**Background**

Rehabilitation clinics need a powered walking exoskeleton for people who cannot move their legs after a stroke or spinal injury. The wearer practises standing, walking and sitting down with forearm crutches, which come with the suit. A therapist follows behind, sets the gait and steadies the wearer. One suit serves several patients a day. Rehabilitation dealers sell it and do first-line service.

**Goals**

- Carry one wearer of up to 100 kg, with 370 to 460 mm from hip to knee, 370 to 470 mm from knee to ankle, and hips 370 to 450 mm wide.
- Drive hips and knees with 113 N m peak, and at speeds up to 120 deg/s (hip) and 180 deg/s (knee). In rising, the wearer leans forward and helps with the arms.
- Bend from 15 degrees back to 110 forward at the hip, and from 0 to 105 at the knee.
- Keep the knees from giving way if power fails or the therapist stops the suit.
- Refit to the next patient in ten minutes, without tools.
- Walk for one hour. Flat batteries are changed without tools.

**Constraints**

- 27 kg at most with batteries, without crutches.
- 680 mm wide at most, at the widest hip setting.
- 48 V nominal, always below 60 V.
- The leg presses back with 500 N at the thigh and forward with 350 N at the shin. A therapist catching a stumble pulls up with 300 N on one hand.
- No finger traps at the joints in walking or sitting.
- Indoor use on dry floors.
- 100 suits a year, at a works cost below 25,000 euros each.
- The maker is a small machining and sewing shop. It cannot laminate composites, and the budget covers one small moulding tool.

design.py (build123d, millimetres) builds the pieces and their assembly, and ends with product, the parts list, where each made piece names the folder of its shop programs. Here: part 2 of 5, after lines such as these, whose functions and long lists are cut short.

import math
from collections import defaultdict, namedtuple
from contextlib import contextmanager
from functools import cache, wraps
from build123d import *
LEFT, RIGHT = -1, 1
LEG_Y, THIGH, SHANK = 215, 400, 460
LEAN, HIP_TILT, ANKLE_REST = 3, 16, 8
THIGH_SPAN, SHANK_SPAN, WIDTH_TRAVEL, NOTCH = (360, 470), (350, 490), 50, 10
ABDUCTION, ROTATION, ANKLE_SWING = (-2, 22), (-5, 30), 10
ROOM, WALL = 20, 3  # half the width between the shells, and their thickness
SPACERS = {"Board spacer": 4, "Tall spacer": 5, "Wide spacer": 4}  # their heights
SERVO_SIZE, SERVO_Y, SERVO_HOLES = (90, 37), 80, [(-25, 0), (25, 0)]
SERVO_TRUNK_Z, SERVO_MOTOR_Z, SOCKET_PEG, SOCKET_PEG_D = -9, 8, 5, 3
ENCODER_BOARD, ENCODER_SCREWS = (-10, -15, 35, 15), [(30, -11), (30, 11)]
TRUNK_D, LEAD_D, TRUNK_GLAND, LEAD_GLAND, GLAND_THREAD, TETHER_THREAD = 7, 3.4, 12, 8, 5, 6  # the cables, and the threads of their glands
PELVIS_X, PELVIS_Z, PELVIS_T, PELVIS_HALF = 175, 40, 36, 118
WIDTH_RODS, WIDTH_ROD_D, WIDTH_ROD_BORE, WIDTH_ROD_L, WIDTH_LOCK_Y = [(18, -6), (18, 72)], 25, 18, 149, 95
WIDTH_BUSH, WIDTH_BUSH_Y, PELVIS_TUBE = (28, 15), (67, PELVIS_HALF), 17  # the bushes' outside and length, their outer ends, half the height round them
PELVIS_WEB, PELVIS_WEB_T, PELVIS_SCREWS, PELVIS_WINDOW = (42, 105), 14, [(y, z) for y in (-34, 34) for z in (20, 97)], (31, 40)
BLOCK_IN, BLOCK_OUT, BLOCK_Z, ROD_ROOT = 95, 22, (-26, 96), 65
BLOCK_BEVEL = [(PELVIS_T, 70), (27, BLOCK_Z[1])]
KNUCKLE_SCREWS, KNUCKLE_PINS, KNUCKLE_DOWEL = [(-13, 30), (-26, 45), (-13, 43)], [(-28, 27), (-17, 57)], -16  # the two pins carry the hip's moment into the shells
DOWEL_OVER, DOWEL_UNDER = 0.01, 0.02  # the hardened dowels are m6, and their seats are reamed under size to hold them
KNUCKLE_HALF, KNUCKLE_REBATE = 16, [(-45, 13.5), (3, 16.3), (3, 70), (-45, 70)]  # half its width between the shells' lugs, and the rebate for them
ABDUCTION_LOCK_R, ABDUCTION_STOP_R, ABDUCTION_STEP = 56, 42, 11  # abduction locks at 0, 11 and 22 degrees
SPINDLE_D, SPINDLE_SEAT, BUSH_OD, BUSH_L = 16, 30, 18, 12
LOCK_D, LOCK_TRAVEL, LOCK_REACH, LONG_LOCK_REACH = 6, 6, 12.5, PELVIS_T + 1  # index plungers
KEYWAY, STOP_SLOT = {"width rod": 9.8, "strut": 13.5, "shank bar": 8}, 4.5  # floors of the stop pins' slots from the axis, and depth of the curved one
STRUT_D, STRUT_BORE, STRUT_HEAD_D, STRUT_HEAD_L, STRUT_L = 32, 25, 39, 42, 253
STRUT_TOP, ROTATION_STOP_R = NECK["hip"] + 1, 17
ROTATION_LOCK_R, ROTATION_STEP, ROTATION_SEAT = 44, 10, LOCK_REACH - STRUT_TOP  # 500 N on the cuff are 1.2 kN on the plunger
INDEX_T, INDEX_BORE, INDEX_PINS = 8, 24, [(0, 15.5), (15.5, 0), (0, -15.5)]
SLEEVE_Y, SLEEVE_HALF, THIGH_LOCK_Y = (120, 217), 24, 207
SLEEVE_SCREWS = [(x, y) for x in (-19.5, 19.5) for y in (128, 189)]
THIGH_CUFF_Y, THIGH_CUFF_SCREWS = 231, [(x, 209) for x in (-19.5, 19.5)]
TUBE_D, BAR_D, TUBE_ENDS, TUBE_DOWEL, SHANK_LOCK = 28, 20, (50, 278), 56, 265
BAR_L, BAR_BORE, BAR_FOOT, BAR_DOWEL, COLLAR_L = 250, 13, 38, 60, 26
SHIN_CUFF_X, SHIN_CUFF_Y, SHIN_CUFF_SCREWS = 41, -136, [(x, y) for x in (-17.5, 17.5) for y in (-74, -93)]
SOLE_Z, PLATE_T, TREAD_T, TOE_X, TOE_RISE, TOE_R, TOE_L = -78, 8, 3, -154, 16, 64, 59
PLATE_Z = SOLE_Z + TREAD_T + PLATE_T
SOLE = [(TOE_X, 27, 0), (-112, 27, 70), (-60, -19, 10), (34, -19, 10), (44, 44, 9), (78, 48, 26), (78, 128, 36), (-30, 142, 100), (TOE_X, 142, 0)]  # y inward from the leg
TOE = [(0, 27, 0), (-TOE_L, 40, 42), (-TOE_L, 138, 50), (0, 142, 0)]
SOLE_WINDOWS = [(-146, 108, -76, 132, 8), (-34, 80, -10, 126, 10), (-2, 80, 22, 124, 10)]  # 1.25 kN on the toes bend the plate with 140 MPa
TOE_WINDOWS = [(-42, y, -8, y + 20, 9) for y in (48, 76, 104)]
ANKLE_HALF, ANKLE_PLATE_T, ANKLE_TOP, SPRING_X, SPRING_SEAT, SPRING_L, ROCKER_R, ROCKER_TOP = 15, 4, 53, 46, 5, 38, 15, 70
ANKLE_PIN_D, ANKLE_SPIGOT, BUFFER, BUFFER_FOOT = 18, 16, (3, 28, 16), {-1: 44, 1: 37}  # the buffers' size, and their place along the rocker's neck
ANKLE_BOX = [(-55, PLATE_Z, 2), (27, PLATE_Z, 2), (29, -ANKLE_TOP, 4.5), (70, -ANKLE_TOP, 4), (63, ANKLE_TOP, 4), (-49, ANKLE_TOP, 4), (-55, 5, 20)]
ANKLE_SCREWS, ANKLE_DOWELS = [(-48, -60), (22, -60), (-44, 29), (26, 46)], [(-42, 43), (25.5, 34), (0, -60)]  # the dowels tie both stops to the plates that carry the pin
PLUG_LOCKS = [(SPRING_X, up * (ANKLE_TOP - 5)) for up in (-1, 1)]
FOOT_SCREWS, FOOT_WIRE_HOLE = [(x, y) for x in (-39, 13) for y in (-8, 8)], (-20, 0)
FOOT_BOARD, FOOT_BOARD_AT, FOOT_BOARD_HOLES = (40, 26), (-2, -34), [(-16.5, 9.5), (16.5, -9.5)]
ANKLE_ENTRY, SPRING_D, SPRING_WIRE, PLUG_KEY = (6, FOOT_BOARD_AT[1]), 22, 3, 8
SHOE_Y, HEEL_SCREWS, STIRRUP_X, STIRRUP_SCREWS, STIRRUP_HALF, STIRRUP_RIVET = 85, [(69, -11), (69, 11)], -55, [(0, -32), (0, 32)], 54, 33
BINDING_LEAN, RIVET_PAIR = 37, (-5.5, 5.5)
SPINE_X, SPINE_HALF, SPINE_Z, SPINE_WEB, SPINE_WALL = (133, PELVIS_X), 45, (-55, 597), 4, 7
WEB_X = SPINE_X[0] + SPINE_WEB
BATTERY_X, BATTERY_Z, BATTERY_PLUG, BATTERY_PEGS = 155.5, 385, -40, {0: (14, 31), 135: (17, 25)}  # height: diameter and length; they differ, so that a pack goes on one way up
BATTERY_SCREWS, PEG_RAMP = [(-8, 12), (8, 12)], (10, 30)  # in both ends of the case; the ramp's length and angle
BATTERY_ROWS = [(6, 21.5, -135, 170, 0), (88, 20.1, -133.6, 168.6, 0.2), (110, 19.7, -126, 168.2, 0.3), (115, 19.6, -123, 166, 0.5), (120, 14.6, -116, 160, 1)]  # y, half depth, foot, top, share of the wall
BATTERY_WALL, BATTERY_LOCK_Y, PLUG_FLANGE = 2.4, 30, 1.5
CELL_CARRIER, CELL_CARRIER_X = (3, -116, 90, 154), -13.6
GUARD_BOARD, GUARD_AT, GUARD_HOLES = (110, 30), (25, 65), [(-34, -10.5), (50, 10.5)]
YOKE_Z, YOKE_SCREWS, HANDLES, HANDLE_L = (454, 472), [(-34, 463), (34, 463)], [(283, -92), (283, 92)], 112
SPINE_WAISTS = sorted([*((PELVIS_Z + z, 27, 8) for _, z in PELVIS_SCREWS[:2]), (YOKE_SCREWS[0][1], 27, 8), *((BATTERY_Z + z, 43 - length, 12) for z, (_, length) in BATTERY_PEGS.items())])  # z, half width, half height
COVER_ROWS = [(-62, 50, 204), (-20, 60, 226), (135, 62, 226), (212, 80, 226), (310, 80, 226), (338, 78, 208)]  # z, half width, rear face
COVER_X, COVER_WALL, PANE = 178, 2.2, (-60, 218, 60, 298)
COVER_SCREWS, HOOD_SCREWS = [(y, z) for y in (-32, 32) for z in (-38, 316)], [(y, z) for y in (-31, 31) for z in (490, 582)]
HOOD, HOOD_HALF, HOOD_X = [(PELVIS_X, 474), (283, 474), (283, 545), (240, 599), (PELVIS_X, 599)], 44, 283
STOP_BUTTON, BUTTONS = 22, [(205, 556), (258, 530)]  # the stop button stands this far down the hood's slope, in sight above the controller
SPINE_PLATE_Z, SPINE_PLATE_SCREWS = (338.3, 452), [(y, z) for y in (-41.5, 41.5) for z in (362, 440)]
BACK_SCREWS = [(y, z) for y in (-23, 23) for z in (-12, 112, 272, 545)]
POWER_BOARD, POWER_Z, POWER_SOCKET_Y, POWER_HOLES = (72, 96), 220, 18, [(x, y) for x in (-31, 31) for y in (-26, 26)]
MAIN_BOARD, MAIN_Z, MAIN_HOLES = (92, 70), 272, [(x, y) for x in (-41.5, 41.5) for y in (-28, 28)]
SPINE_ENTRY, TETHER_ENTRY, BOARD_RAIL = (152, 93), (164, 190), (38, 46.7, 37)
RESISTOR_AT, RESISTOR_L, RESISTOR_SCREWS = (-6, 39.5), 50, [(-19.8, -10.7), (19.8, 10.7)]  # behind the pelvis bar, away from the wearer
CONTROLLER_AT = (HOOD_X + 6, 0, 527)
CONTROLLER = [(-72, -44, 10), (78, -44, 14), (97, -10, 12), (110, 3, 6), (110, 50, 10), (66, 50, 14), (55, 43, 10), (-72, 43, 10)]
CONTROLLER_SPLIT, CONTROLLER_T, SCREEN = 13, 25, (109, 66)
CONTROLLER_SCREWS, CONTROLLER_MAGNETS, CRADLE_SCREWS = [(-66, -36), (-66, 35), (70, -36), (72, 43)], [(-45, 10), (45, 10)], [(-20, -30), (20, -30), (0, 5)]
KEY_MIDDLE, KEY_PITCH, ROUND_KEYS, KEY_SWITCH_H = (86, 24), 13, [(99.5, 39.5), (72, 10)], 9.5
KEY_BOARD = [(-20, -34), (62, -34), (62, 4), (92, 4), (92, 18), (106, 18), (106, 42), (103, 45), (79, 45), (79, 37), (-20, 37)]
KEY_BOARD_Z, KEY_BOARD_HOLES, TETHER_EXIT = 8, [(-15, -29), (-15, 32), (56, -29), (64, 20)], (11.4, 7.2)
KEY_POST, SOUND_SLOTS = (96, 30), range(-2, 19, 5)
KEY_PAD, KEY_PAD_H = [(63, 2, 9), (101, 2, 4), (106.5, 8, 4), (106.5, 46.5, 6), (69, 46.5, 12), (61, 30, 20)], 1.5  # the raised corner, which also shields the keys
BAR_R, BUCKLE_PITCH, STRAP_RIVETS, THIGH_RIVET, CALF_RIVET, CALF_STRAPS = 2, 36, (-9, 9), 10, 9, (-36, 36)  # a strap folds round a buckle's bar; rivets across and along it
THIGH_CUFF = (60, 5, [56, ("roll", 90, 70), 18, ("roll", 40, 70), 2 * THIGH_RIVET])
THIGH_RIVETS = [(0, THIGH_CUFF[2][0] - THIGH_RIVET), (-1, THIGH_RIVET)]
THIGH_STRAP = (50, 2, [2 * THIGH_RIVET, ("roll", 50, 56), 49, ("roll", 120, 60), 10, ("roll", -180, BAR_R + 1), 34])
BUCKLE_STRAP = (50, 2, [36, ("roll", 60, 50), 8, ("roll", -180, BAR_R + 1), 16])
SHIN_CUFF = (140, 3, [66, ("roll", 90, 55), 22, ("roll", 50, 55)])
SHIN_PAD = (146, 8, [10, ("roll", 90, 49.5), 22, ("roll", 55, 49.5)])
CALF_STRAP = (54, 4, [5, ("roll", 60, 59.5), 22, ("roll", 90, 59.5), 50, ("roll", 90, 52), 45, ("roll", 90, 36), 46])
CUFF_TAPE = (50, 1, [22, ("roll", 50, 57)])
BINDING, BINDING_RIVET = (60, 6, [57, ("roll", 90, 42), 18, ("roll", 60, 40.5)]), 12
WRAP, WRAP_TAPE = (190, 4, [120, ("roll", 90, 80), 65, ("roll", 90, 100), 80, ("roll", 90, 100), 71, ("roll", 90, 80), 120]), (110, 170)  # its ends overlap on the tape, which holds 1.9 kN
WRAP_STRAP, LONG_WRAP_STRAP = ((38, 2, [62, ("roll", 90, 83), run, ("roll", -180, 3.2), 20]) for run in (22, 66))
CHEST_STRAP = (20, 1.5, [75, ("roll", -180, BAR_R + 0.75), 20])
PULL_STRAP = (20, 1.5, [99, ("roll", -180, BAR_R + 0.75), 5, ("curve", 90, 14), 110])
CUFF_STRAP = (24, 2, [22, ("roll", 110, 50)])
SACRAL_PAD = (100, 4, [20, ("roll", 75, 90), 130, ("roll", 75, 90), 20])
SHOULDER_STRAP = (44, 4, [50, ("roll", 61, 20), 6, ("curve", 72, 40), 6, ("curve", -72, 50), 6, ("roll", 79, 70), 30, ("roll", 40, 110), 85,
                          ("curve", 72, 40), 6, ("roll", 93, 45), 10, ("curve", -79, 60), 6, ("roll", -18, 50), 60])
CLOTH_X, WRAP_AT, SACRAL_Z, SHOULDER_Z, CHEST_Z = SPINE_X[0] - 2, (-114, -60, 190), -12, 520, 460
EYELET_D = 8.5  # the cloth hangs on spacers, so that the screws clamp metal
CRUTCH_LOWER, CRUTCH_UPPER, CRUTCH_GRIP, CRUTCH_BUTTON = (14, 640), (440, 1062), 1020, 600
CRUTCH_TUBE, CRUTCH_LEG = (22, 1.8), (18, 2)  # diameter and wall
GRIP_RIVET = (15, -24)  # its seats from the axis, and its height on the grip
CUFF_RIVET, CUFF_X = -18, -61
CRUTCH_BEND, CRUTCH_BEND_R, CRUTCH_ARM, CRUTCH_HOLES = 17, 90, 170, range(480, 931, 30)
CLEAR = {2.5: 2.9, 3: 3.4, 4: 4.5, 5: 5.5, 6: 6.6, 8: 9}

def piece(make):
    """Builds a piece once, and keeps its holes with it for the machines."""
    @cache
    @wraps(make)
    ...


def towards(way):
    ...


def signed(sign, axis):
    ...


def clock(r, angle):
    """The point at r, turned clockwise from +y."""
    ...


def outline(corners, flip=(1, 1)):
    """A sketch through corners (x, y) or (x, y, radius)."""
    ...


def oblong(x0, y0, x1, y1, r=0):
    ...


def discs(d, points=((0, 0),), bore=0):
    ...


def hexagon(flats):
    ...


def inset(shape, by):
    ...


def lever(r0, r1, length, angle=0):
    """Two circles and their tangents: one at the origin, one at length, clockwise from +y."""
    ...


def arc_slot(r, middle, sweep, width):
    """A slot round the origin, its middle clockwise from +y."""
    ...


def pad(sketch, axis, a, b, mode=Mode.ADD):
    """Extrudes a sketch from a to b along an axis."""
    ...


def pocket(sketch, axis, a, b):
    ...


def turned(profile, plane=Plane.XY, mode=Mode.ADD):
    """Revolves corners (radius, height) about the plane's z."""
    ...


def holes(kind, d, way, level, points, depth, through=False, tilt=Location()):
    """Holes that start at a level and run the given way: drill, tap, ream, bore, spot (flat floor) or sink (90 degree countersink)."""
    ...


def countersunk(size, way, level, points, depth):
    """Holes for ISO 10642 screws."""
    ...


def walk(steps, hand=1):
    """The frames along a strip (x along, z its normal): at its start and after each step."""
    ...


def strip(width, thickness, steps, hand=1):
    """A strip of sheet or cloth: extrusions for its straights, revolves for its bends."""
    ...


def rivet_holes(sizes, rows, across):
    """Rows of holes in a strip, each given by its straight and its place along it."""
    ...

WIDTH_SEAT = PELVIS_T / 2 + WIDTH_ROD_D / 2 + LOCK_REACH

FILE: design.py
@piece
def make_pelvis_bar():
    """Two guide tubes on a web that is screwed to the spine."""
    (half, top), (_, lower), (_, upper) = PELVIS_WEB, *WIDTH_RODS
    locks = [side * WIDTH_LOCK_Y for side in (LEFT, RIGHT)]
    with BuildPart() as bar:
        with BuildSketch(mode=Mode.PRIVATE) as web:
            add(oblong(-half, lower, half, top, 6))
            for z in (lower, upper):
                add(oblong(-PELVIS_HALF, z - PELVIS_TUBE, PELVIS_HALF, z + PELVIS_TUBE))
            fillet([v for v in web.vertices() if abs(abs(v.X) - half) < 0.01 and v.Y < top - 7], 6.5)
        pad(web.sketch, "X", 0, PELVIS_WEB_T)
        for z in (lower, upper):
            pad(oblong(-PELVIS_HALF, z - PELVIS_TUBE, PELVIS_HALF, z + PELVIS_TUBE), "X", PELVIS_WEB_T, PELVIS_T)
        pad(discs(20, [(y, upper) for y in locks]), "X", PELVIS_T, WIDTH_SEAT)
        holes("drill", CLEAR[6], "-X", PELVIS_WEB_T, PELVIS_SCREWS, PELVIS_WEB_T, True)
        holes("drill", 14, "-X", PELVIS_WEB_T, [PELVIS_WINDOW], PELVIS_WEB_T, True)
        holes("tap", 3, "-X", PELVIS_WEB_T, [(RESISTOR_AT[0] + y, RESISTOR_AT[1] + z) for y, z in RESISTOR_SCREWS], 7)
        for side in (LEFT, RIGHT):
            holes("spot", WIDTH_ROD_D + 1, signed(-side, "Y"), side * PELVIS_HALF, WIDTH_RODS, PELVIS_HALF, True)
            holes("bore", WIDTH_BUSH[0], signed(-side, "Y"), side * PELVIS_HALF, WIDTH_RODS, PELVIS_HALF - WIDTH_BUSH_Y[0] + WIDTH_BUSH[1])  # H7
        holes("tap", 10, "-X", WIDTH_SEAT, [(y, upper) for y in locks], LOCK_REACH, True)
        holes("ream", 4, "+X", 0, [(y, lower) for y in locks], 5, True)
    return bar.part


WIDTH_NOTCHES = [LEG_Y - ROD_ROOT - WIDTH_LOCK_Y + k for k in range(0, WIDTH_TRAVEL + 1, NOTCH)]
WIDTH_ROD = [(11.8, 0), (12.47, 0.7), (12.47, WIDTH_ROD_L - 0.7), (11.8, WIDTH_ROD_L)]


@piece
def make_width_rod():
    with BuildPart() as rod:
        turned([(0, 0), *WIDTH_ROD, (0, WIDTH_ROD_L)])
        holes("tap", 6, "+Z", 0, [(0, 0)], 12)
        holes("drill", WIDTH_ROD_BORE, "-Z", WIDTH_ROD_L, [(0, 0)], 125)
        holes("drill", LOCK_D + 0.1, "-X", WIDTH_ROD_D / 2, [(0, z) for z in WIDTH_NOTCHES], 5.5, True)
        pocket(oblong(-2.1, WIDTH_NOTCHES[0] - 2.1, 2.1, WIDTH_NOTCHES[-1] + 2.1, 2.1), "X", -WIDTH_ROD_D / 2, -KEYWAY["width rod"])
    return rod.part


ABDUCTION_STOPS = {side: clock(ABDUCTION_STOP_R, -side * sum(ABDUCTION) / 2) for side in (LEFT, RIGHT)}
ABDUCTION_LOCKS = {side: clock(ABDUCTION_LOCK_R, -side * ABDUCTION_STEP) for side in (LEFT, RIGHT)}


@piece
def width_block(side):
    flip, inward, outward, seat = (-side, 1), signed(-side, "Y"), signed(side, "Y"), ROD_ROOT - 8
    with BuildPart() as block:
        pad(outline([(-BLOCK_OUT, BLOCK_Z[0], 22), (BLOCK_IN, BLOCK_Z[0], 6), (BLOCK_IN, BLOCK_Z[1], 4), (-BLOCK_OUT, BLOCK_Z[1], 6)], flip), "X", 0, PELVIS_T)
        pocket(outline([*BLOCK_BEVEL, (PELVIS_T, BLOCK_Z[1])]), "Y", -100, 100)
        pocket(outline([(20, -21, 7), (seat, -21, 7), (seat, 12, 4), (90, 12, 7), (90, 54, 7), (seat, 54, 4), (seat, 88, 7), (20, 88, 7)], flip), "X", 0, 25)
        pocket(outline([(20, -21, 7), (seat, -21, 7), (seat, 12, 4), (90, 12, 7), (90, 54, 7), (seat, 54, 4), (seat, 70, 7), (20, 70, 7)], flip), "X", 0, PELVIS_T - 4)
        pocket(outline([(7, 76, 3.5), (14, 76, 3.5), (14, 100), (7, 100)], flip), "X", 25, PELVIS_T)
        holes("ream", BUSH_OD, "+X", 0, [(0, 0)], PELVIS_T, True)
        holes("ream", 6 - DOWEL_UNDER, "+X", 0, [ABDUCTION_STOPS[side]], 13)
        holes("tap", 10, "+X", 0, [ABDUCTION_LOCKS[side]], PELVIS_T, True)
        holes("drill", 6, "-X", PELVIS_T, [(-side * 66, 35)], 4, True)
        holes("bore", WIDTH_ROD_D, outward, -side * BLOCK_IN, WIDTH_RODS, BLOCK_IN - ROD_ROOT)
        holes("drill", CLEAR[6], outward, -side * ROD_ROOT, WIDTH_RODS, 8, True)
        holes("drill", 11, inward, side * BLOCK_OUT, WIDTH_RODS, BLOCK_OUT + 20, True)  # the rods' screws go in here
    return block.part


def make_left_width_block(): return width_block(LEFT)
def make_right_width_block(): return width_block(RIGHT)


@piece
def make_knuckle():
    with BuildPart() as knuckle:
        pad(outline([(-41, -ROOM), (-1, -ROOM), (-1, 69, 2), (-22, 69, 4), (-29.5, 60, 4), (-41, 20, 10)]), "Y", -ROOM, ROOM)
        pad(outline([(-ROOM, -ROOM, ROOM), (ROOM, -ROOM, ROOM), (ROOM, 70), (-ROOM, 70)]), "X", -50, 0, Mode.INTERSECT)
        for side in (-1, 1):
            pocket(outline(KNUCKLE_REBATE), "Y", side * KNUCKLE_HALF, side * ROOM)
        pocket(arc_slot(ABDUCTION_STOP_R, 0, ABDUCTION[1] - ABDUCTION[0], 6.2), "X", -1 - STOP_SLOT, -1)
        holes("bore", SPINDLE_D, "-X", -1, [(0, 0)], SPINDLE_SEAT)
        holes("spot", LOCK_D + 0.1, "-X", -1, [clock(ABDUCTION_LOCK_R, k * ABDUCTION_STEP) for k in (-1, 0, 1)], 7)
        holes("ream", 6, "-Y", ROOM, [(KNUCKLE_DOWEL, 0)], 2 * ROOM, True)
        holes("ream", 12 - DOWEL_UNDER, "-Y", KNUCKLE_HALF, KNUCKLE_PINS, 2 * KNUCKLE_HALF, True)
        for side in (-1, 1):
            holes("tap", 6, signed(-side, "Y"), side * KNUCKLE_HALF, KNUCKLE_SCREWS, 11)
    return knuckle.part


SPINDLE_L = SPINDLE_SEAT + PELVIS_T + 2.1
SPINDLE = [(7.3, 0), (7.985, 0.7), (7.985, SPINDLE_L), (11.5, SPINDLE_L), (11.5, SPINDLE_L + 3), (10.5, SPINDLE_L + 4)]


@piece
def make_abduction_spindle():
    with BuildPart() as spindle:
        turned([(0, 0), *SPINDLE, (0, SPINDLE[-1][1])])
        holes("ream", 6, "-X", SPINDLE_D / 2, [(0, SPINDLE_SEAT / 2)], SPINDLE_D, True)
    return spindle.part


# ================================================================ thigh and shank
THIGH_NOTCHES = [STRUT_TOP + THIGH_LOCK_Y - length for length in range(THIGH_SPAN[0], THIGH_SPAN[1] + 1, NOTCH)]
STRUT = [(15.2, -STRUT_L), (15.97, 0.8 - STRUT_L), (15.97, -STRUT_HEAD_L - 6), (STRUT_HEAD_D / 2, -STRUT_HEAD_L), (STRUT_HEAD_D / 2, -INDEX_T),
         (INDEX_BORE / 2 - 0.02, -INDEX_T), (INDEX_BORE / 2 - 0.02, -0.5), (INDEX_BORE / 2 - 0.5, 0)]


@piece
def make_thigh_strut():
    with BuildPart() as strut:
        turned([(0, -STRUT_L), *STRUT, (0, 0)])
        holes("ream", BUSH_OD, "-Z", 0, [(0, 0)], PELVIS_T, True)
        holes("spot", STRUT_BORE, "+Z", -STRUT_L, [(0, 0)], STRUT_L - PELVIS_T)
        holes("ream", 4, "-Z", -INDEX_T, INDEX_PINS, 9)
        pocket(oblong(-2.1, THIGH_NOTCHES[-1] - 2.1, 2.1, THIGH_NOTCHES[0] + 2.1, 2.1), "Y", STRUT_D / 2, KEYWAY["strut"])
        holes("drill", LOCK_D + 0.1, "-X", STRUT_D / 2, [(0, z) for z in THIGH_NOTCHES], 5, True)
    return strut.part


@piece
def make_index_plate():
    """Pinned on the strut's head, and turned over for the right leg; the crank's plunger drops into its holes."""
    turns = range(0, ROTATION[1] + 1, ROTATION_STEP)
    with BuildPart() as plate:
        for turn in (turns[0], turns[-1]):
            pad(lever(STRUT_HEAD_D / 2 + 2.5, 8, ROTATION_LOCK_R, turn - 90), "Z", 0, INDEX_T)
        pad(arc_slot(ROTATION_LOCK_R, turns[-1] / 2 - 90, turns[-1], 16), "Z", 0, INDEX_T)
        pocket(arc_slot(ROTATION_STOP_R, -90, ROTATION[1] - ROTATION[0], 5.2), "Z", 0, INDEX_T)
        holes("bore", INDEX_BORE, "-Z", INDEX_T, [(0, 0)], INDEX_T, True)
        holes("ream", 4, "-Z", INDEX_T, INDEX_PINS, INDEX_T, True)
        holes("drill", LOCK_D + 0.1, "-Z", INDEX_T, [clock(ROTATION_LOCK_R, turn - 90) for turn in turns], INDEX_T, True)
    return plate.part


@piece
def make_rotation_spindle():
    with BuildPart() as spindle:
        turned([(0, 0), *SPINDLE, (0, SPINDLE[-1][1])])
        holes("ream", 6, "-Y", SPINDLE_D / 2, [(0, SPINDLE_SEAT / 2)], SPINDLE_D, True)
    return spindle.part


@piece
def make_thigh_sleeve():
    y0, y1 = SLEEVE_Y
    seat = -STRUT_D / 2 - LOCK_REACH
    with BuildPart() as sleeve:
        pad(outline([(-SLEEVE_HALF, y0, 2), (SLEEVE_HALF, y0, 2), (SLEEVE_HALF, y0 + 16, 3), (19, y0 + 22, 7), (19, 175, 7), (SLEEVE_HALF, 181, 3), (SLEEVE_HALF, y1, 2),
                     (seat, y1, 2), (seat, 199, 1), (-SLEEVE_HALF, 196, 6.5)]), "Z", -ROOM, ROOM)
        holes("bore", STRUT_D, "-Y", y1, [(0, 0)], y1 - y0, True)
        holes("tap", 10, "+X", seat, [(THIGH_LOCK_Y, 0)], LOCK_REACH + 1.5, True)
        holes("ream", 4, "-Z", ROOM, [(0, THIGH_LOCK_Y)], 5, True)
        for side in (-1, 1):
            holes("tap", 5, signed(-side, "Z"), side * ROOM, SLEEVE_SCREWS, 11)
            holes("tap", 5, signed(-side, "Z"), side * ROOM, THIGH_CUFF_SCREWS, 9.5)
    return sleeve.part


@piece
def make_shank_tube():
    with BuildPart() as tube:
        pad(discs(TUBE_D, bore=BAR_D), "Z", -TUBE_ENDS[1], -TUBE_ENDS[0])
        holes("drill", 6.1, "-X", TUBE_D / 2, [(0, -TUBE_DOWEL)], TUBE_D, True)
        holes("drill", 10.5, "-X", TUBE_D / 2, [(0, -SHANK_LOCK)], 7, True)
        holes("drill", 4.2, "+X", -TUBE_D / 2, [(0, -SHANK_LOCK)], 6, True)
    return tube.part


@piece
def make_shank_collar():
    seat = BAR_D / 2 + LOCK_REACH
    with BuildPart() as collar:
        pad(outline([(-19.5, -17, 15), (8, -17, 14), (seat, -8, 2), (seat, 8, 2), (8, 17, 14), (-19.5, 17, 15)]), "Z", -COLLAR_L / 2, COLLAR_L / 2)
        holes("bore", TUBE_D + 0.1, "-Z", COLLAR_L / 2, [(0, 0)], COLLAR_L, True)
        holes("tap", 10, "-X", seat, [(0, 0)], 10, True)
        holes("ream", 4, "+X", -19.5, [(0, 0)], 6, True)
    return collar.part


SHANK_NOTCHES = [length - SHANK_LOCK - BAR_FOOT for length in range(SHANK_SPAN[0], SHANK_SPAN[1] + 1, NOTCH)]
SHANK_BAR = [(9, 0), (9.85, 0.85), (9.85, BAR_L - 0.85), (9, BAR_L)]


@piece
def make_shank_bar():
    with BuildPart() as bar:
        turned([(0, 0), *SHANK_BAR, (0, BAR_L)])
        holes("drill", LOCK_D + 0.1, "-X", BAR_D / 2, [(0, z) for z in SHANK_NOTCHES], 5, True)
        holes("ream", 6, "-X", BAR_D / 2, [(0, BAR_DOWEL - BAR_FOOT)], BAR_D, True)
        pocket(oblong(-2.1, SHANK_NOTCHES[0] - 2.1, 2.1, SHANK_NOTCHES[-1] + 2.1, 2.1), "X", -BAR_D / 2, -KEYWAY["shank bar"])
        for way, end in (("+Z", 0), ("-Z", BAR_L)):
            holes("drill", BAR_BORE, way, end, [(0, 0)], BAR_L / 2, True)
    return bar.part


@piece
def make_thigh_cuff():
    with BuildPart() as cuff:
        strip(*THIGH_CUFF)
        countersunk(5, "-Z", THIGH_CUFF[1] / 2, [(THIGH_CUFF[2][0] / 2 + x, k * (y - THIGH_CUFF_Y)) for x, y in THIGH_CUFF_SCREWS for k in (-1, 1)], THIGH_CUFF[1])
        rivet_holes(THIGH_CUFF, THIGH_RIVETS, STRAP_RIVETS)
    return cuff.part


@piece
def make_shin_cuff():
    with BuildPart() as cuff:
        strip(*SHIN_CUFF)
        countersunk(4, "-Z", SHIN_CUFF[1] / 2, [(SHIN_CUFF_X + x, k * (y - SHIN_CUFF_Y)) for x, y in SHIN_CUFF_SCREWS for k in (-1, 1)], SHIN_CUFF[1])
        rivet_holes(SHIN_CUFF, [(0, CALF_RIVET)], [y + across for y in CALF_STRAPS for across in STRAP_RIVETS])
    return cuff.part


# ================================================================ ankle and foot
@piece
def make_ankle_rocker():
    """In the shank's frame; at the resting angle its arm lies level between the two springs."""
    level, half = Rot(0, 0, -ANKLE_REST), ANKLE_HALF - 1.1
    with BuildPart() as rocker:
        with BuildSketch(mode=Mode.PRIVATE) as side:
            add(outline([(-ROCKER_R, -ROCKER_R, ROCKER_R), (ROCKER_R, -ROCKER_R, ROCKER_R), (ROCKER_R, ROCKER_TOP, 1), (-ROCKER_R, ROCKER_TOP, 1)]))
            add(level * outline([(0, 0.1 - ROCKER_R), (SPRING_X - 13, -SPRING_SEAT, 20), (SPRING_X + 11, -SPRING_SEAT, 1), (SPRING_X + 11, SPRING_SEAT, 1), (SPRING_X - 13, SPRING_SEAT, 20), (0, ROCKER_R - 0.1)]))
            fillet([v for v in side.vertices() if abs(v.X - ROCKER_R) < 0.01 and 1 < v.Y < 20], 6.5)
        pad(side.sketch, "Y", -half, half)
        holes("ream", ANKLE_PIN_D + 2, "-Y", half, [(0, 0)], 2 * half, True)
        holes("bore", BAR_D - 0.25, "-Z", ROCKER_TOP, [(0, 0)], ROCKER_TOP - BAR_FOOT)
        holes("ream", 6, "-Y", half, [(0, BAR_DOWEL)], 2 * half, True)
        holes("ream", 12, "-Z", SPRING_SEAT, [(SPRING_X, 0)], 2 * SPRING_SEAT, True, Rot(0, ANKLE_REST, 0))  # the pin that centres the springs
    return rocker.part


def buffer_seat(side, z):
    """Where the seat of the front (-1) or the rear buffer passes the height z."""
    lean = math.radians(ANKLE_REST - side * ANKLE_SWING)
    return -z * math.tan(lean) + side * (ROCKER_R + 0.05 + BUFFER[0]) / math.cos(lean), z


@piece
def make_ankle_frame():
    reach = SPRING_SEAT + SPRING_L
    with BuildPart() as frame:
        pad(outline(ANKLE_BOX), "Y", -ANKLE_HALF, ANKLE_HALF)
        pocket(outline([buffer_seat(-1, 60), (*buffer_seat(-1, 26), 3), (-42, 18, 5), (-47, 0, 10), (-47, -52, 5), (22, -52, 5), (27, -reach, 3), (61.5, -reach, 4.2), (61.5, 0, 0), (60.5, reach, 4.2),
                        (32, reach, 3), (32, 27, 4), (*buffer_seat(1, 27), 4), buffer_seat(1, 60)]), "Y", -ANKLE_HALF, ANKLE_HALF)
        for side in (-1, 1):
            holes("tap", 4, signed(-side, "Y"), side * ANKLE_HALF, ANKLE_SCREWS, 8)
            holes("tap", 3, signed(-side, "Y"), side * ANKLE_HALF, PLUG_LOCKS, 4, True)
            holes("tap", 24, signed(-side, "Z"), side * ANKLE_TOP, [(SPRING_X, 0)], ANKLE_TOP - reach + 1, True)
        holes("tap", 5, "+Z", PLATE_Z, FOOT_SCREWS, 9)
        holes("drill", 10, "+Z", PLATE_Z, [FOOT_WIRE_HOLE], 16, True)
        holes("tap", LEAD_GLAND, "+X", ANKLE_BOX[0][0], [ANKLE_ENTRY], 8, True)
        holes("ream", 6, "-Y", ANKLE_HALF, ANKLE_DOWELS, 2 * ANKLE_HALF, True)
    return frame.part


@piece
def ankle_plate(board):
    with BuildPart() as plate:
        pad(outline(ANKLE_BOX), "Z", 0, ANKLE_PLATE_T)
        pocket(discs(CLEAR[4], ANKLE_SCREWS), "Z", 0, ANKLE_PLATE_T)
        pocket(discs(4, PLUG_LOCKS), "Z", 0, ANKLE_PLATE_T)
        holes("ream", ANKLE_SPIGOT, "-Z", ANKLE_PLATE_T, [(0, 0)], ANKLE_PLATE_T, True)
        holes("ream", 6, "-Z", ANKLE_PLATE_T, ANKLE_DOWELS, ANKLE_PLATE_T, True)
        if board:
            holes("tap", 3, "-Z", ANKLE_PLATE_T, [(FOOT_BOARD_AT[0] + x, FOOT_BOARD_AT[1] + y) for x, y in FOOT_BOARD_HOLES], ANKLE_PLATE_T, True)
    return plate.part


def make_ankle_plate(): return ankle_plate(False)
def make_ankle_board_plate(): return ankle_plate(True)


@piece
def make_ankle_buffer():
    """90 Shore A; the wearer's weight on the toes presses it with 7 MPa."""
    thickness, width, height = BUFFER
    with BuildPart() as buffer:
        pad(oblong(-width / 2, 0, width / 2, height, 1), "Z", 0, thickness)
    return buffer.part


@piece
def make_ankle_spring():
    with BuildPart() as spring:
        pad(discs(SPRING_D, bore=SPRING_D - 2 * SPRING_WIRE), "Z", 0, SPRING_L)
    return spring.part


SPRING_PLUG = [(6.7, -4), (7.7, -3), (7.7, 0), (11, 0), (12, 1), (12, 9), (11, 10)]


@piece
def make_spring_plug():
    """M24 x 1.5; the two of an ankle set its resting angle. The springs give 1.4 N m a degree, and come out through these holes to be changed for stiffer ones."""
    with BuildPart() as plug:
        turned([(0, -4), *SPRING_PLUG, (0, 10)])
        pocket(Rot(0, 0, 30) * hexagon(PLUG_KEY), "Z", -4, 10)
    return plug.part


def sole_faces(side, windows):
    """The sole, and from x = 0 its toe."""
    faces = []
    for corners, cuts in ((SOLE, SOLE_WINDOWS), (TOE, TOE_WINDOWS)):
        with BuildSketch() as face:
            add(outline(corners, (1, -side)))
            for x0, y0, x1, y1, r in cuts * windows:
                add(oblong(x0, -side * y0, x1, -side * y1, r), mode=Mode.SUBTRACT)
        faces.append(face.sketch)
    return faces


def sole_layer(side, z0, z1, windows=False):
    """A layer of the sole with its raised toe."""
    (sole, toe), bend = sole_faces(side, windows), Axis((TOE_X, 0, PLATE_Z + TOE_R), (0, 1, 0))
    pad(sole, "Z", z0, z1)
    revolve(Pos(TOE_X, 0, 0) * (Plane.YZ * oblong(-side * TOE[0][1], z0, -side * TOE[-1][1], z1)), bend, TOE_RISE)
    add((Pos(TOE_X, 0, 0) * pad(toe, "Z", z0, z1, Mode.PRIVATE)).rotate(bend, TOE_RISE))


@piece
def foot_plate(side):
    under = PLATE_Z - PLATE_T
    with BuildPart() as plate:
        sole_layer(side, under, PLATE_Z, True)
        countersunk(5, "+Z", under, FOOT_SCREWS, PLATE_T)
        countersunk(4, "+Z", under, [(x, y - side * SHOE_Y) for x, y in HEEL_SCREWS], PLATE_T)
        holes("tap", 4, "+Z", under, [(STIRRUP_X + x, y - side * SHOE_Y) for x, y in STIRRUP_SCREWS], PLATE_T, True)
        holes("drill", 10, "+Z", under, [FOOT_WIRE_HOLE], PLATE_T, True)
    return plate.part


@piece
def tread(side):
    with BuildPart() as rubber:
        sole_layer(side, SOLE_Z, SOLE_Z + TREAD_T)
    return rubber.part


def make_left_foot_plate(): return foot_plate(LEFT)
def make_right_foot_plate(): return foot_plate(RIGHT)
def make_left_tread(): return tread(LEFT)
def make_right_tread(): return tread(RIGHT)


@piece
def make_heel_stop():
    with BuildPart() as stop:
        pad(outline([(-20, 0), (20, 0), (17, 46, 9), (-17, 46, 9)]), "X", -5, 5)
        holes("drill", 8, "-X", 5, [(0, 28)], 10, True)
        holes("tap", 4, "+Z", 0, [(0, y) for x, y in HEEL_SCREWS], 9)
    return stop.part


STIRRUP_T, STIRRUP_R, STIRRUP_H = 3, 9, 44.5
STIRRUP_LEG, STIRRUP_MIDDLE = STIRRUP_H - STIRRUP_R - STIRRUP_T / 2, STIRRUP_HALF + STIRRUP_T / 2
STIRRUP = (30, STIRRUP_T, [STIRRUP_LEG, ("roll", 90, STIRRUP_R), 2 * (STIRRUP_MIDDLE - STIRRUP_R), ("roll", 90, STIRRUP_R), STIRRUP_LEG])
STIRRUP_RIVETS = [(x, STIRRUP_RIVET + z) for across in RIVET_PAIR for x, z in [clock(across, 90 - BINDING_LEAN)]]
STIRRUP_AT = Plane((0, -STIRRUP_MIDDLE, STIRRUP_H), x_dir=(0, 0, -1), z_dir=(0, 1, 0)).location


@piece
def make_stirrup():
    with BuildPart() as stirrup:
        strip(*STIRRUP)
        for z in (0, 2 * STIRRUP_MIDDLE):
            holes("drill", 4.2, "+Z", z - STIRRUP_T / 2, [(STIRRUP_H - height, -x) for x, height in STIRRUP_RIVETS], STIRRUP_T, True)
        countersunk(4, "+X", STIRRUP_H - STIRRUP_T, [(x, STIRRUP_MIDDLE + y) for x, y in STIRRUP_SCREWS], STIRRUP_T)
    return stirrup.part


# ================================================================ back
@piece
def make_spine():
    inner, (z0, z1) = SPINE_HALF - SPINE_WALL, SPINE_Z
    half = [(inner, z0 + 5, 6.5), *(c for z, y, h in SPINE_WAISTS for c in ((inner, z - h, 6.5), (y, z - h, 4), (y, z + h, 4), (inner, z + h, 6.5))), (inner, z1 - 5, 6.5)]
    with BuildPart() as spine:
        pad(oblong(-SPINE_HALF, z0, SPINE_HALF, z1, 6), "X", *SPINE_X)
        pocket(outline(half + [(-y, z, r) for y, z, r in half[::-1]]), "X", WEB_X, PELVIS_X)
        holes("tap", 6, "-X", PELVIS_X, [(y, PELVIS_Z + z) for y, z in PELVIS_SCREWS], 14)
        holes("tap", 3, "-X", PELVIS_X, SPINE_PLATE_SCREWS + [(y, MAIN_Z + z) for y, z in MAIN_HOLES], 8)
        holes("tap", 3, "+X", SPINE_X[0], [(y, POWER_Z + z) for y, z in POWER_HOLES], SPINE_WEB, True)
        holes("tap", 4, "+X", SPINE_X[0], BACK_SCREWS, SPINE_WEB, True)
        holes("drill", 3.8, "+X", SPINE_X[0], COVER_SCREWS + HOOD_SCREWS, SPINE_WEB, True)
        holes("drill", CLEAR[6], "+X", SPINE_X[0], YOKE_SCREWS, PELVIS_X - SPINE_X[0], True)
        holes("spot", 11, "+X", SPINE_X[0], YOKE_SCREWS, 14)
        for side in (LEFT, RIGHT):
            way, face = signed(-side, "Y"), side * SPINE_HALF
            for z, (d, length) in BATTERY_PEGS.items():
                holes("spot", d + 0.5, way, face, [(BATTERY_X, BATTERY_Z + z)], length + 0.5)
            holes("spot", 19, way, face, [(BATTERY_X, BATTERY_Z + BATTERY_PLUG)], PLUG_FLANGE)
            holes("drill", 16, way, face, [(BATTERY_X, BATTERY_Z + BATTERY_PLUG)], SPINE_WALL, True)
            holes("tap", 10, "-X", PELVIS_X, [(side * BATTERY_LOCK_Y, BATTERY_Z)], LOCK_REACH + 3, True)
            holes("tap", TRUNK_GLAND, way, face, [SPINE_ENTRY], SPINE_WALL, True)
        holes("tap", LEAD_GLAND, "-Y", SPINE_HALF, [TETHER_ENTRY], SPINE_WALL, True)
    return spine.part


def cover_body(wall, mode):
    rows = [(z + wall * ((k == 0) - (k == len(COVER_ROWS) - 1)), y - wall, x - wall) for k, (z, y, x) in enumerate(COVER_ROWS)]
    edge = 7 - wall / 2
    return loft([Pos(0, 0, z) * outline([(COVER_X + wall, -y), (x - edge, -y), (x, edge - y), (x, y - edge), (x - edge, y), (COVER_X + wall, y)]) for z, y, x in rows], ruled=True, mode=mode)


@piece
def make_back_cover():
    (z0, _, x0), (z1, _, x1) = COVER_ROWS[-2:]
    with BuildPart() as cover:
        cover_body(0, Mode.ADD)
        for y in (-48, -16, 16, 48):  # ribs on the sloping top
            pad(outline([(x0 - 2, z0), (x0, z0), (x0 - 1, z0 + 7), (x1 + 3, z1), (x1 - 2, z1)]), "Y", y - 11, y + 11)
        cover_body(COVER_WALL, Mode.SUBTRACT)
        collar = outline([(-SPINE_HALF, SPINE_Z[0], 6), (SPINE_HALF, SPINE_Z[0], 6), (SPINE_HALF, z1), (-SPINE_HALF, z1)])  # it closes on the spine's channel
        pad(collar, "X", PELVIS_X, COVER_X)
        pocket(inset(collar, COVER_WALL), "X", PELVIS_X, COVER_X + COVER_WALL)
        pocket(Pos(0, MAIN_Z) * outline(centred([2 * size + 0.6 for size in BOARD_RAIL[1:]])), "X", PELVIS_X, COVER_X + COVER_WALL)
        pocket(oblong(-2.5, 139, 2.5, 163, 2.4), "X", x0 - 1, x0)
        for y in (-32, 0, 32):  # vents between the ribs and in the tail
            pocket(oblong(y - 2, z0 + 12, y + 2, z1 - 5, 1.9), "X", x1 - 4, x0)
            pocket(oblong(182, y - 2, 196, y + 2, 1.9), "Z", COVER_ROWS[0][0], COVER_ROWS[0][0] + 3)
        pad(inset(oblong(*PANE), -3), "X", x0 - 5.5, x0 - 1)
        pocket(oblong(*PANE, 3), "X", x0 - 4, x0)
        pocket(inset(oblong(*PANE, 8), 5), "X", x0 - 6, x0)
        for _, z in WIDTH_RODS:
            pocket(oblong(PELVIS_X, PELVIS_Z + z - PELVIS_TUBE - 0.4, PELVIS_X + PELVIS_T + 0.4, PELVIS_Z + z + PELVIS_TUBE + 0.4), "Y", -90, 90)
        pocket(oblong(-49, PELVIS_Z, 49, PELVIS_Z + PELVIS_WEB[1] - 8), "X", PELVIS_X, COVER_X + COVER_WALL)
        pad(discs(9, COVER_SCREWS), "X", WEB_X, 212)
        add(pad(discs(9, COVER_SCREWS), "X", 212, x0, Mode.PRIVATE) & cover_body(1, Mode.PRIVATE))
        holes("drill", 2.8, "+X", WEB_X, COVER_SCREWS, 14)
    return cover.part


@piece
def make_board_rail():
    """Carries an edge of the main board, and fills the gap in the back cover that the board passes."""
    y0, y1, half = BOARD_RAIL
    with BuildPart() as rail:
        pad(oblong(y0, -half, SPINE_HALF - 0.3, half), "Z", 0, SPACERS["Board spacer"])
        pad(oblong(y0, -half, y1, half), "Z", 2.5, SPACERS["Board spacer"])
        holes("drill", CLEAR[3], "+Z", 0, MAIN_HOLES[2:], SPACERS["Board spacer"], True)
    return rail.part


@piece
def make_radio_window():
    with BuildPart() as pane:
        pad(inset(oblong(*PANE, 3), 0.4), "Z", 0, 2)
    return pane.part


HOOD_SLOPE = math.degrees(math.atan2(HOOD[3][1] - HOOD[2][1], HOOD[2][0] - HOOD[3][0]))
STOP_SEAT = Pos(HOOD[3][0], 0, HOOD[3][1]) * Rot(0, HOOD_SLOPE, 0) * Pos(STOP_BUTTON, 0, 0)


@piece
def make_hood():
    screws = [(x, CONTROLLER_AT[2] + y) for x, y in CRADLE_SCREWS]
    with BuildPart() as hood:
        pad(outline(HOOD), "Y", -HOOD_HALF, HOOD_HALF)
        fillet([e for e in hood.edges() if e.center().X > PELVIS_X + 1], 9)
        solid = hood.part
        offset(amount=-3, openings=hood.faces().sort_by(Axis.X)[0])
        add(pad(discs(9, HOOD_SCREWS), "X", PELVIS_X, HOOD_X - 1, Mode.PRIVATE) & solid)
        pad(discs(9, HOOD_SCREWS), "X", WEB_X, PELVIS_X)
        pad(discs(9, screws), "X", HOOD_X - 16, HOOD_X - 2)
        holes("drill", 2.8, "+X", WEB_X, HOOD_SCREWS, 14)
        holes("drill", 2.8, "-X", HOOD_X, screws, 14)
        holes("drill", 16.2, "-Z", 0, [(0, 0)], 3, True, STOP_SEAT)
        pad(discs(27, BUTTONS[:1], 22), "Y", -HOOD_HALF - 5, -HOOD_HALF)  # guards the power button
        holes("drill", 16.2, "+Y", -HOOD_HALF, BUTTONS, 3, True)
    return hood.part

@piece
def make_spine_plate():
    with BuildPart() as plate:
        pad(oblong(-SPINE_HALF + 0.2, SPINE_PLATE_Z[0], SPINE_HALF - 0.2, SPINE_PLATE_Z[1], 3), "Z", 0, 1.5)
        pocket(discs(CLEAR[3], SPINE_PLATE_SCREWS), "Z", 0, 1.5)
        pocket(discs(23, [(side * BATTERY_LOCK_Y, BATTERY_Z) for side in (LEFT, RIGHT)]), "Z", 0, 1.5)
    return plate.part


@piece
def make_handle_yoke():
    x, y = HANDLES[1]
    half = [(PELVIS_X, 43, 1), (215, 43, 30), (x + 1, y + 24, 15), (x + 24, y - 1, 15), (228, 20, 20), (190, 20, 8)]
    with BuildPart() as yoke:
        pad(outline(half + [(a, -b, r) for a, b, r in half[::-1]]), "Z", *YOKE_Z)
        holes("tap", 6, "+X", PELVIS_X, YOKE_SCREWS, 14)
        holes("bore", 22, "+Z", YOKE_Z[0], HANDLES, 8)
        holes("drill", CLEAR[8], "+Z", YOKE_Z[0] + 8, HANDLES, 10, True)
    return yoke.part


HANDLE = [(10.4, 0), (10.97, 0.6), (10.97, HANDLE_L + 7), (10, HANDLE_L + 8)]


@piece
def make_handle():
    with BuildPart() as handle:
        turned([(0, 0), *HANDLE, (0, HANDLE[-1][1])])
        holes("tap", 8, "+Z", 0, [(0, 0)], 18)
        holes("drill", 15, "-Z", HANDLE[-1][1], [(0, 0)], 85)
    return handle.part


def octagon(half, z0, z1, edge):
    return outline([(edge - half, z0), (half - edge, z0), (half, z0 + edge), (half, z1 - edge), (half - edge, z1), (edge - half, z1), (-half, z1 - edge), (-half, z0 + edge)])


def battery_body(wall, mode=Mode.ADD):
    return loft([Pos(0, y - wall * back, 0) * (Plane.XZ * octagon(half - wall, z0 + wall, z1 - wall, 5 - wall / 2)) for y, half, z0, z1, back in BATTERY_ROWS], ruled=True, mode=mode)


def scallop(side, reach):
    """The hollow for the hand in a flank of the battery, from its floor outward."""
    (y0, x0, *_), (y1, x1, *_) = BATTERY_ROWS[:2]
    flank = Pos(side * (x0 - 0.6), y0) * Rot(0, 0, side * math.degrees(math.atan2(x0 - x1, y1 - y0)))
    with BuildPart() as hollow:
        pad(outline([(-10, -122), (82, -122, 22), (92, -62, 30), (39, -22, 60), (-10, -16)]), "X", 0, side * reach)
    return flank * hollow.part


BATTERY_DRAFT = (BATTERY_ROWS[1][2] - BATTERY_ROWS[0][2]) * (BATTERY_SCREWS[0][1] - BATTERY_ROWS[0][0]) / (BATTERY_ROWS[1][0] - BATTERY_ROWS[0][0])
BATTERY_ENDS = {"+Z": BATTERY_ROWS[0][2] + BATTERY_DRAFT, "-Z": BATTERY_ROWS[0][3] - BATTERY_DRAFT}  # where the screws' heads bear


@piece
def make_battery_case():
    hollows = [scallop(side, 2) for side in (-1, 1)]
    with BuildPart() as case:
        battery_body(0)
        battery_body(BATTERY_WALL, Mode.SUBTRACT)
        for way, level in BATTERY_ENDS.items():
            holes("drill", 2.5, way, level - 0.1 * towards(way).Z, BATTERY_SCREWS, BATTERY_WALL + 0.2, True)
        add(hollows, mode=Mode.SUBTRACT)
    return case.part


@piece
def make_battery_lid():
    """Closes the case, holds the cells' carrier, and hangs in the spine by two pegs."""
    top, half, z0, z1, _ = BATTERY_ROWS[0]
    lip = BATTERY_WALL + 0.15
    with BuildPart() as lid:
        pad(octagon(half, z0, z1, 5), "Y", 0, top)
        pad(octagon(half - lip, z0 + lip, z1 - lip, 4), "Y", top, top + 3)
        pocket(oblong(CELL_CARRIER_X + 6, z0 + 5, half - 5, z1 - 5, 3), "Y", top - 1, top + 3)
        pocket(oblong(CELL_CARRIER_X, CELL_CARRIER[1] - 0.2, CELL_CARRIER_X + 3.1, CELL_CARRIER[3] + 0.2), "Y", CELL_CARRIER[0], top + 3)
        for way, level in BATTERY_ENDS.items():
            face, back = (level + depth * towards(way).Z for depth in (lip, lip + 8))
            pad(oblong(-12, face, 12, back, 1), "Y", top - 1, BATTERY_SCREWS[0][1] + 4)
            holes("drill", 1.8, way, face, BATTERY_SCREWS, 8, True)
        for z, (d, length) in BATTERY_PEGS.items():
            turned([(0, 0), (d / 2, 0), (d / 2, length - 1.5), (d / 2 - 1.5, length), (0, length)], Plane((0, 0, z), z_dir=(0, -1, 0)))
        (d, length), (run, angle) = BATTERY_PEGS[0], PEG_RAMP
        for side in (-1, 1):  # lifts the plunger, on either side of the spine
            pocket(outline([(d / 2, run - length), (d / 2, -length), (d / 2 - run * math.tan(math.radians(angle)), -length)], (side, 1)), "Z", -d, d)
        holes("drill", LOCK_D + 0.3, "+X", -d / 2, [(BATTERY_LOCK_Y - SPINE_HALF, 0)], d, True)
        holes("drill", 16.2, "+Y", 0, [(0, BATTERY_PLUG)], top + 3, True)
        holes("spot", 19.2, "+Y", 0, [(0, BATTERY_PLUG)], PLUG_FLANGE)
    return lid.part


@piece
def make_cell_carrier():
    with BuildPart() as carrier:
        pad(oblong(*CELL_CARRIER, 1), "Z", 0, 3)
        pocket(discs(CLEAR[3], [(GUARD_AT[0] - y, GUARD_AT[1] + x) for x, y in GUARD_HOLES]), "Z", 0, 3)
    return carrier.part


# ================================================================ controller
ARROW = [(-3.8, -6.2, 1), (2, -6.2, 5), (5.6, 0, 5), (2, 6.2, 5), (-3.8, 6.2, 1)]
ARROW_KEYS = [Pos(*KEY_MIDDLE) * Rot(0, 0, a) * Pos(KEY_PITCH, 0) for a in (0, 180, 90, 270)]
KEYS = {"right": ("Side key", ARROW_KEYS[0]), "left": ("Side key", ARROW_KEYS[1]), "up": ("Arrow key", ARROW_KEYS[2]), "down": ("Arrow key", ARROW_KEYS[3]),
        "confirm": ("Confirm key", Pos(*KEY_MIDDLE)), "pause": ("Pause key", Pos(*ROUND_KEYS[0])), "return": ("Return key", Pos(*ROUND_KEYS[1]))}


def sound_slots():
    for x in SOUND_SLOTS:
        pocket(oblong(x - 1.25, 4, x + 1.25, CONTROLLER_SPLIT + 1.5, 1.2), "Y", CONTROLLER[0][1] - 4, CONTROLLER[0][1] + 3)


@piece
def make_controller_back():
    with BuildPart() as back:
        pad(outline(CONTROLLER), "Z", 0, CONTROLLER_SPLIT)
        fillet(back.edges().group_by(Axis.Z)[0], 1.5)
        pocket(inset(outline(CONTROLLER), 3), "Z", 1.5, CONTROLLER_SPLIT)
        pad(discs(8, CONTROLLER_SCREWS), "Z", 1.5, CONTROLLER_SPLIT)
        pad(discs(6, KEY_BOARD_HOLES + [KEY_POST]), "Z", 1.5, KEY_BOARD_Z)
        pad(discs(10, CONTROLLER_MAGNETS), "Z", 1.5, 4.5)
        holes("drill", 1.8, "-Z", KEY_BOARD_Z, KEY_BOARD_HOLES, 6)
        holes("drill", 2.5, "+Z", 0, CONTROLLER_SCREWS, CONTROLLER_SPLIT, True)
        holes("spot", 5.2, "+Z", 0, CONTROLLER_SCREWS, CONTROLLER_SPLIT - 1.6)
        holes("spot", 6.2, "+Z", 0, CONTROLLER_MAGNETS, 3)
        holes("drill", LEAD_GLAND + 0.3, "-X", CONTROLLER[3][0], [TETHER_EXIT], 3, True)
        sound_slots()
    return back.part


@piece
def make_controller_front():
    with BuildPart() as front:
        pad(outline(CONTROLLER), "Z", CONTROLLER_SPLIT, CONTROLLER_T)
        fillet(front.edges().group_by(Axis.Z)[-1], 3)
        pocket(inset(outline(CONTROLLER), 3), "Z", CONTROLLER_SPLIT, CONTROLLER_T - 2)
        pad(discs(7, CONTROLLER_SCREWS), "Z", CONTROLLER_SPLIT, CONTROLLER_T - 2)
        holes("drill", 1.8, "+Z", CONTROLLER_SPLIT, CONTROLLER_SCREWS, 7)
        extrude(Pos(0, 0, CONTROLLER_T) * outline(KEY_PAD), amount=KEY_PAD_H, dir=(0, 0, 1))
        chamfer(front.edges().group_by(Axis.Z)[-1], 0.8)
        pocket(oblong(-SCREEN[0] / 2, -SCREEN[1] / 2, SCREEN[0] / 2, SCREEN[1] / 2, 1), "Z", CONTROLLER_T - 2, CONTROLLER_T)
        chamfer(front.edges(Select.LAST).group_by(Axis.Z)[-1], 1.1)
        for window in [Pos(*KEY_MIDDLE) * hexagon(12.6), discs(9.6, ROUND_KEYS), *(at * inset(outline(ARROW), -0.3) for at in ARROW_KEYS)]:
            pocket(window, "Z", CONTROLLER_T - 2, CONTROLLER_T + KEY_PAD_H)
    return front.part


def key(cap):
    """A cap, the flange that keeps it in, and a socket for its switch."""
    with BuildPart() as button:
        pad(cap, "Z", 0, 4)
        chamfer(button.edges().group_by(Axis.Z)[-1], 0.6)
        pad(inset(cap, -0.9), "Z", -1.2, 0)
        pad(discs(6.5), "Z", -7.5, -1.2)
        holes("spot", 3.7, "+Z", -7.5, [(0, 0)], KEY_BOARD_Z + 1.6 + KEY_SWITCH_H - CONTROLLER_T + 9.5)
    return button.part


@piece
def make_arrow_key(): return key(outline(ARROW))
@piece
def make_confirm_key(): return key(hexagon(12))
@piece
def make_round_key(): return key(discs(9))


@piece
def make_cradle():
    low = CONTROLLER[0][1]
    with BuildPart() as cradle:
        pad(oblong(-56, low - 4, 56, 20, 6), "Z", -6, 0)
        pad(inset(outline(CONTROLLER), -4) & oblong(-100, low - 4, 100, low + 20), "Z", -6, 8)  # lips round the controller's lower corners
        pocket(inset(outline(CONTROLLER), -0.4), "Z", 0, 8)
        pad(outline([(low - 4, 0), (low, 0), (low, CONTROLLER_T + 0.5), (low + 6, CONTROLLER_T + 0.5), (low + 6, CONTROLLER_T + 3, 1), (low - 4, CONTROLLER_T + 3, 3)]), "X", -45, 45)
        holes("drill", 3.8, "-Z", 0, CRADLE_SCREWS, 6, True)
        holes("spot", 7.4, "-Z", 0, CRADLE_SCREWS, 3.2)
        holes("spot", 6.2, "-Z", 0, CONTROLLER_MAGNETS, 3)
        sound_slots()
    return cradle.part


# ================================================================ circuit boards
def bare_board(shape, screws, d=3.2, thickness=1.6, pegs=()):
    with BuildPart() as board:
        pad(shape, "Z", 0, thickness)
        pocket(discs(d, screws), "Z", 0, thickness)
        if pegs:  # of the Micro-Fit sockets
            pocket(discs(SOCKET_PEG_D, pegs), "Z", 0, thickness)
    return board.part


def centred(size):
    return [(x * size[0] / 2, y * size[1] / 2) for x, y in ((-1, -1), (1, -1), (1, 1), (-1, 1))]


@piece
def make_servo_board(): return bare_board(outline(centred(SERVO_SIZE)), SERVO_HOLES, pegs=[(SERVO_SIZE[0] / 2 - SOCKET_PEG, SERVO_TRUNK_Z), (SOCKET_PEG - SERVO_SIZE[0] / 2, 0)])
@piece
def make_encoder_board(): return bare_board(oblong(*ENCODER_BOARD), ENCODER_SCREWS, thickness=1)
@piece
def make_foot_board(): return bare_board(outline(centred(FOOT_BOARD)), FOOT_BOARD_HOLES)
@piece
def make_power_board(): return bare_board(outline(centred(POWER_BOARD)), POWER_HOLES, pegs=[(k * POWER_SOCKET_Y, SOCKET_PEG - POWER_BOARD[1] / 2) for k in (-1, 0, 1)])
@piece
def make_main_board(): return bare_board(outline(centred(MAIN_BOARD)), MAIN_HOLES)
@piece
def make_battery_board(): return bare_board(outline(centred(GUARD_BOARD)), GUARD_HOLES)
@piece
def make_key_board(): return bare_board(outline(KEY_BOARD), KEY_BOARD_HOLES, 2.4)


# ================================================================ textiles
def textile(sizes, *rivets):
    with BuildPart() as cloth:
        strip(*sizes)
        rivet_holes(sizes, rivets, STRAP_RIVETS)
    return cloth.part


def patch(shape, thickness):
    with BuildPart() as cloth:
        pad(shape, "Z", 0, thickness)
    return cloth.part


@piece
def make_thigh_strap(): return textile(THIGH_STRAP, (0, THIGH_RIVET))
@piece
def make_buckle_strap(): return textile(BUCKLE_STRAP, (0, THIGH_RIVET))
@piece
def make_shin_pad(): return textile(SHIN_PAD)
@piece
def make_calf_strap(): return textile(CALF_STRAP, (-1, CALF_RIVET))
@piece
def make_cuff_tape(): return textile(CUFF_TAPE)
@piece
def make_wrap_tape(): return patch(outline(centred(WRAP_TAPE)), 2)
@piece
def make_long_wrap_strap(): return textile(LONG_WRAP_STRAP)
@piece
def make_wrap_strap(): return textile(WRAP_STRAP)
@piece
def make_strap_tab(): return patch(oblong(-19, -20, 19, 20, 15), 3)
@piece
def make_chest_strap(): return textile(CHEST_STRAP)
@piece
def make_pull_strap(): return textile(PULL_STRAP)
@piece
def make_cuff_strap(): return textile(CUFF_STRAP)
@piece
def make_back_pad(): return patch(outline([(-38, -55, 10), (38, -55, 10), (38, 295, 30), (105, 335, 30), (105, 560, 30), (-105, 560, 30), (-105, 335, 30), (-38, 295, 30)]), 10)


@piece
def make_binding():
    with BuildPart() as binding:
        strip(*BINDING)
        rivet_holes(BINDING, [(0, BINDING_RIVET)], RIVET_PAIR)
        rivet_holes(BINDING, [(2, BINDING[2][2] / 2)], [0])
    return binding.part


@piece
def make_wrap():
    with BuildPart() as wrap:
        strip(*WRAP)
        holes("drill", EYELET_D, "+Z", CLOTH_X - WRAP_AT[0] - 2, [(y - WRAP_AT[1], z - WRAP_AT[2]) for y, z in BACK_SCREWS if abs(z - WRAP_AT[2]) < WRAP[0] / 2], WRAP[1], True)
    return wrap.part


SACRAL_MIDDLE = walk([*SACRAL_PAD[2][:2], SACRAL_PAD[2][2] / 2])[-1]
SACRAL_HOLES = [(EYELET_D, y, z - SACRAL_Z) for y, z in BACK_SCREWS if z < 0] + [(9, -y, z - SACRAL_Z) for y, z in COVER_SCREWS if z < 0]


@piece
def make_sacral_pad():
    with BuildPart() as sling:
        strip(*SACRAL_PAD)
        for d, x, y in SACRAL_HOLES:
            with Locations(SACRAL_MIDDLE * Pos(x, y)):
                Cylinder(d / 2, 2 * SACRAL_PAD[1], mode=Mode.SUBTRACT)
    return sling.part


@piece
def shoulder_strap(side):
    with BuildPart() as strap:
        strip(*SHOULDER_STRAP, side)
        holes("drill", EYELET_D, "+Z", -2, [(BACK_SCREWS[-1][1] - SHOULDER_Z, 0)], SHOULDER_STRAP[1], True)
    return strap.part


def make_left_shoulder_strap(): return shoulder_strap(LEFT)
def make_right_shoulder_strap(): return shoulder_strap(RIGHT)


@piece
def make_back_plate():
    """Keeps the textiles on their spacers."""
    with BuildPart() as plate:
        pad(oblong(-36, -50, 36, 558, 10), "Z", 0, 3)
        for z0, z1 in ((5, 95), (130, 255), (330, 400), (415, 476)):
            pocket(oblong(-22, z0, 22, z1, 10), "Z", 0, 3)
        pocket(discs(CLEAR[4], BACK_SCREWS), "Z", 0, 3)
        for y, z in COVER_SCREWS + HOOD_SCREWS[::2]:  # a driver reaches the screws of back cover and hood through these
            pocket(Pos(y + math.copysign(4, y), z) * oblong(-8, -4, 8, 4, 3), "Z", 0, 3)
    return plate.part


# ================================================================ crutches
CRUTCH_TOP = Pos(CRUTCH_BEND_R, 0, CRUTCH_UPPER[1]) * Rot(0, CRUTCH_BEND, 0) * Pos(-CRUTCH_BEND_R, 0, CRUTCH_ARM)


@piece
def make_crutch_tube():
    ring = discs(CRUTCH_TUBE[0], bore=CRUTCH_TUBE[0] - 2 * CRUTCH_TUBE[1])
    with BuildPart() as tube:
        pad(ring, "Z", *CRUTCH_UPPER)
        revolve(Pos(0, 0, CRUTCH_UPPER[1]) * ring, Axis((CRUTCH_BEND_R, 0, CRUTCH_UPPER[1]), (0, 1, 0)), CRUTCH_BEND)
        extrude(CRUTCH_TOP * ring, amount=-CRUTCH_ARM)
        holes("drill", 8.2, "+X", -11, [(0, z) for z in CRUTCH_HOLES], 22, True)
        holes("drill", 4.2, "+Y", -11, [(0, CRUTCH_GRIP + GRIP_RIVET[1])], 22, True)
        holes("drill", 4.2, "+Y", -11, [(0, CUFF_RIVET)], 22, True, CRUTCH_TOP)
    return tube.part


@piece
def make_crutch_leg():
    with BuildPart() as leg:
        pad(discs(CRUTCH_LEG[0], bore=CRUTCH_LEG[0] - 2 * CRUTCH_LEG[1]), "Z", *CRUTCH_LOWER)
        holes("drill", 8.2, "+X", -9, [(0, CRUTCH_BUTTON)], 18, True)
    return leg.part


@piece
def make_crutch_collar():
    with BuildPart() as collar:
        turned([(9.25, -10), (12, -10), (14, -2), (14, 20, 1.5), (11.1, 20), (11.1, 0), (9.25, 0)])
    return collar.part


@piece
def make_crutch_grip():
    with BuildPart() as grip:
        turned([(0, -38), (14, -38), (16, -30), (17.5, 0, 60), (16, 24, 3), (0, 24)])
        turned([(0, 0), (13, 0), (13, 28, 10), (17, 45, 30), (17, 105, 60), (14, 138, 8), (18, 144, 2), (18, 152, 4), (0, 152)], Plane((0, 0, 0), z_dir=(-1, 0, 0)))
        holes("drill", 22.3, "+Z", -38, [(0, 0)], 62, True)
        holes("drill", 4.4, "+Y", -18, [(0, GRIP_RIVET[1])], 36, True)
        for side in (-1, 1):
            holes("spot", 8, signed(side, "Y"), side * GRIP_RIVET[0], [(0, GRIP_RIVET[1])], 3)
    return grip.part


@piece
def make_crutch_cuff():
    with BuildPart() as cuff:
        pad(discs(98, [(CUFF_X, 0)], bore=90), "Z", -28, 22)
        pocket(outline([(-33, -29), (33, -29), (33, -28), (17, -24, 12), (17, 18, 12), (33, 22), (33, 23), (-33, 23), (-33, 22), (-17, 18, 12), (-17, -24, 12), (-33, -28)]), "X", -112, -82)
        turned([(0, -48), (14.5, -48), (15, 6, 5), (0, 6)])
        pad(discs(11, [(0, CUFF_RIVET)]), "Y", -GRIP_RIVET[0], GRIP_RIVET[0])
        holes("spot", 22.2, "+Z", -48, [(0, 0)], 48)
        holes("drill", 4.4, "+Y", -GRIP_RIVET[0], [(0, CUFF_RIVET)], 2 * GRIP_RIVET[0], True)
    return cuff.part
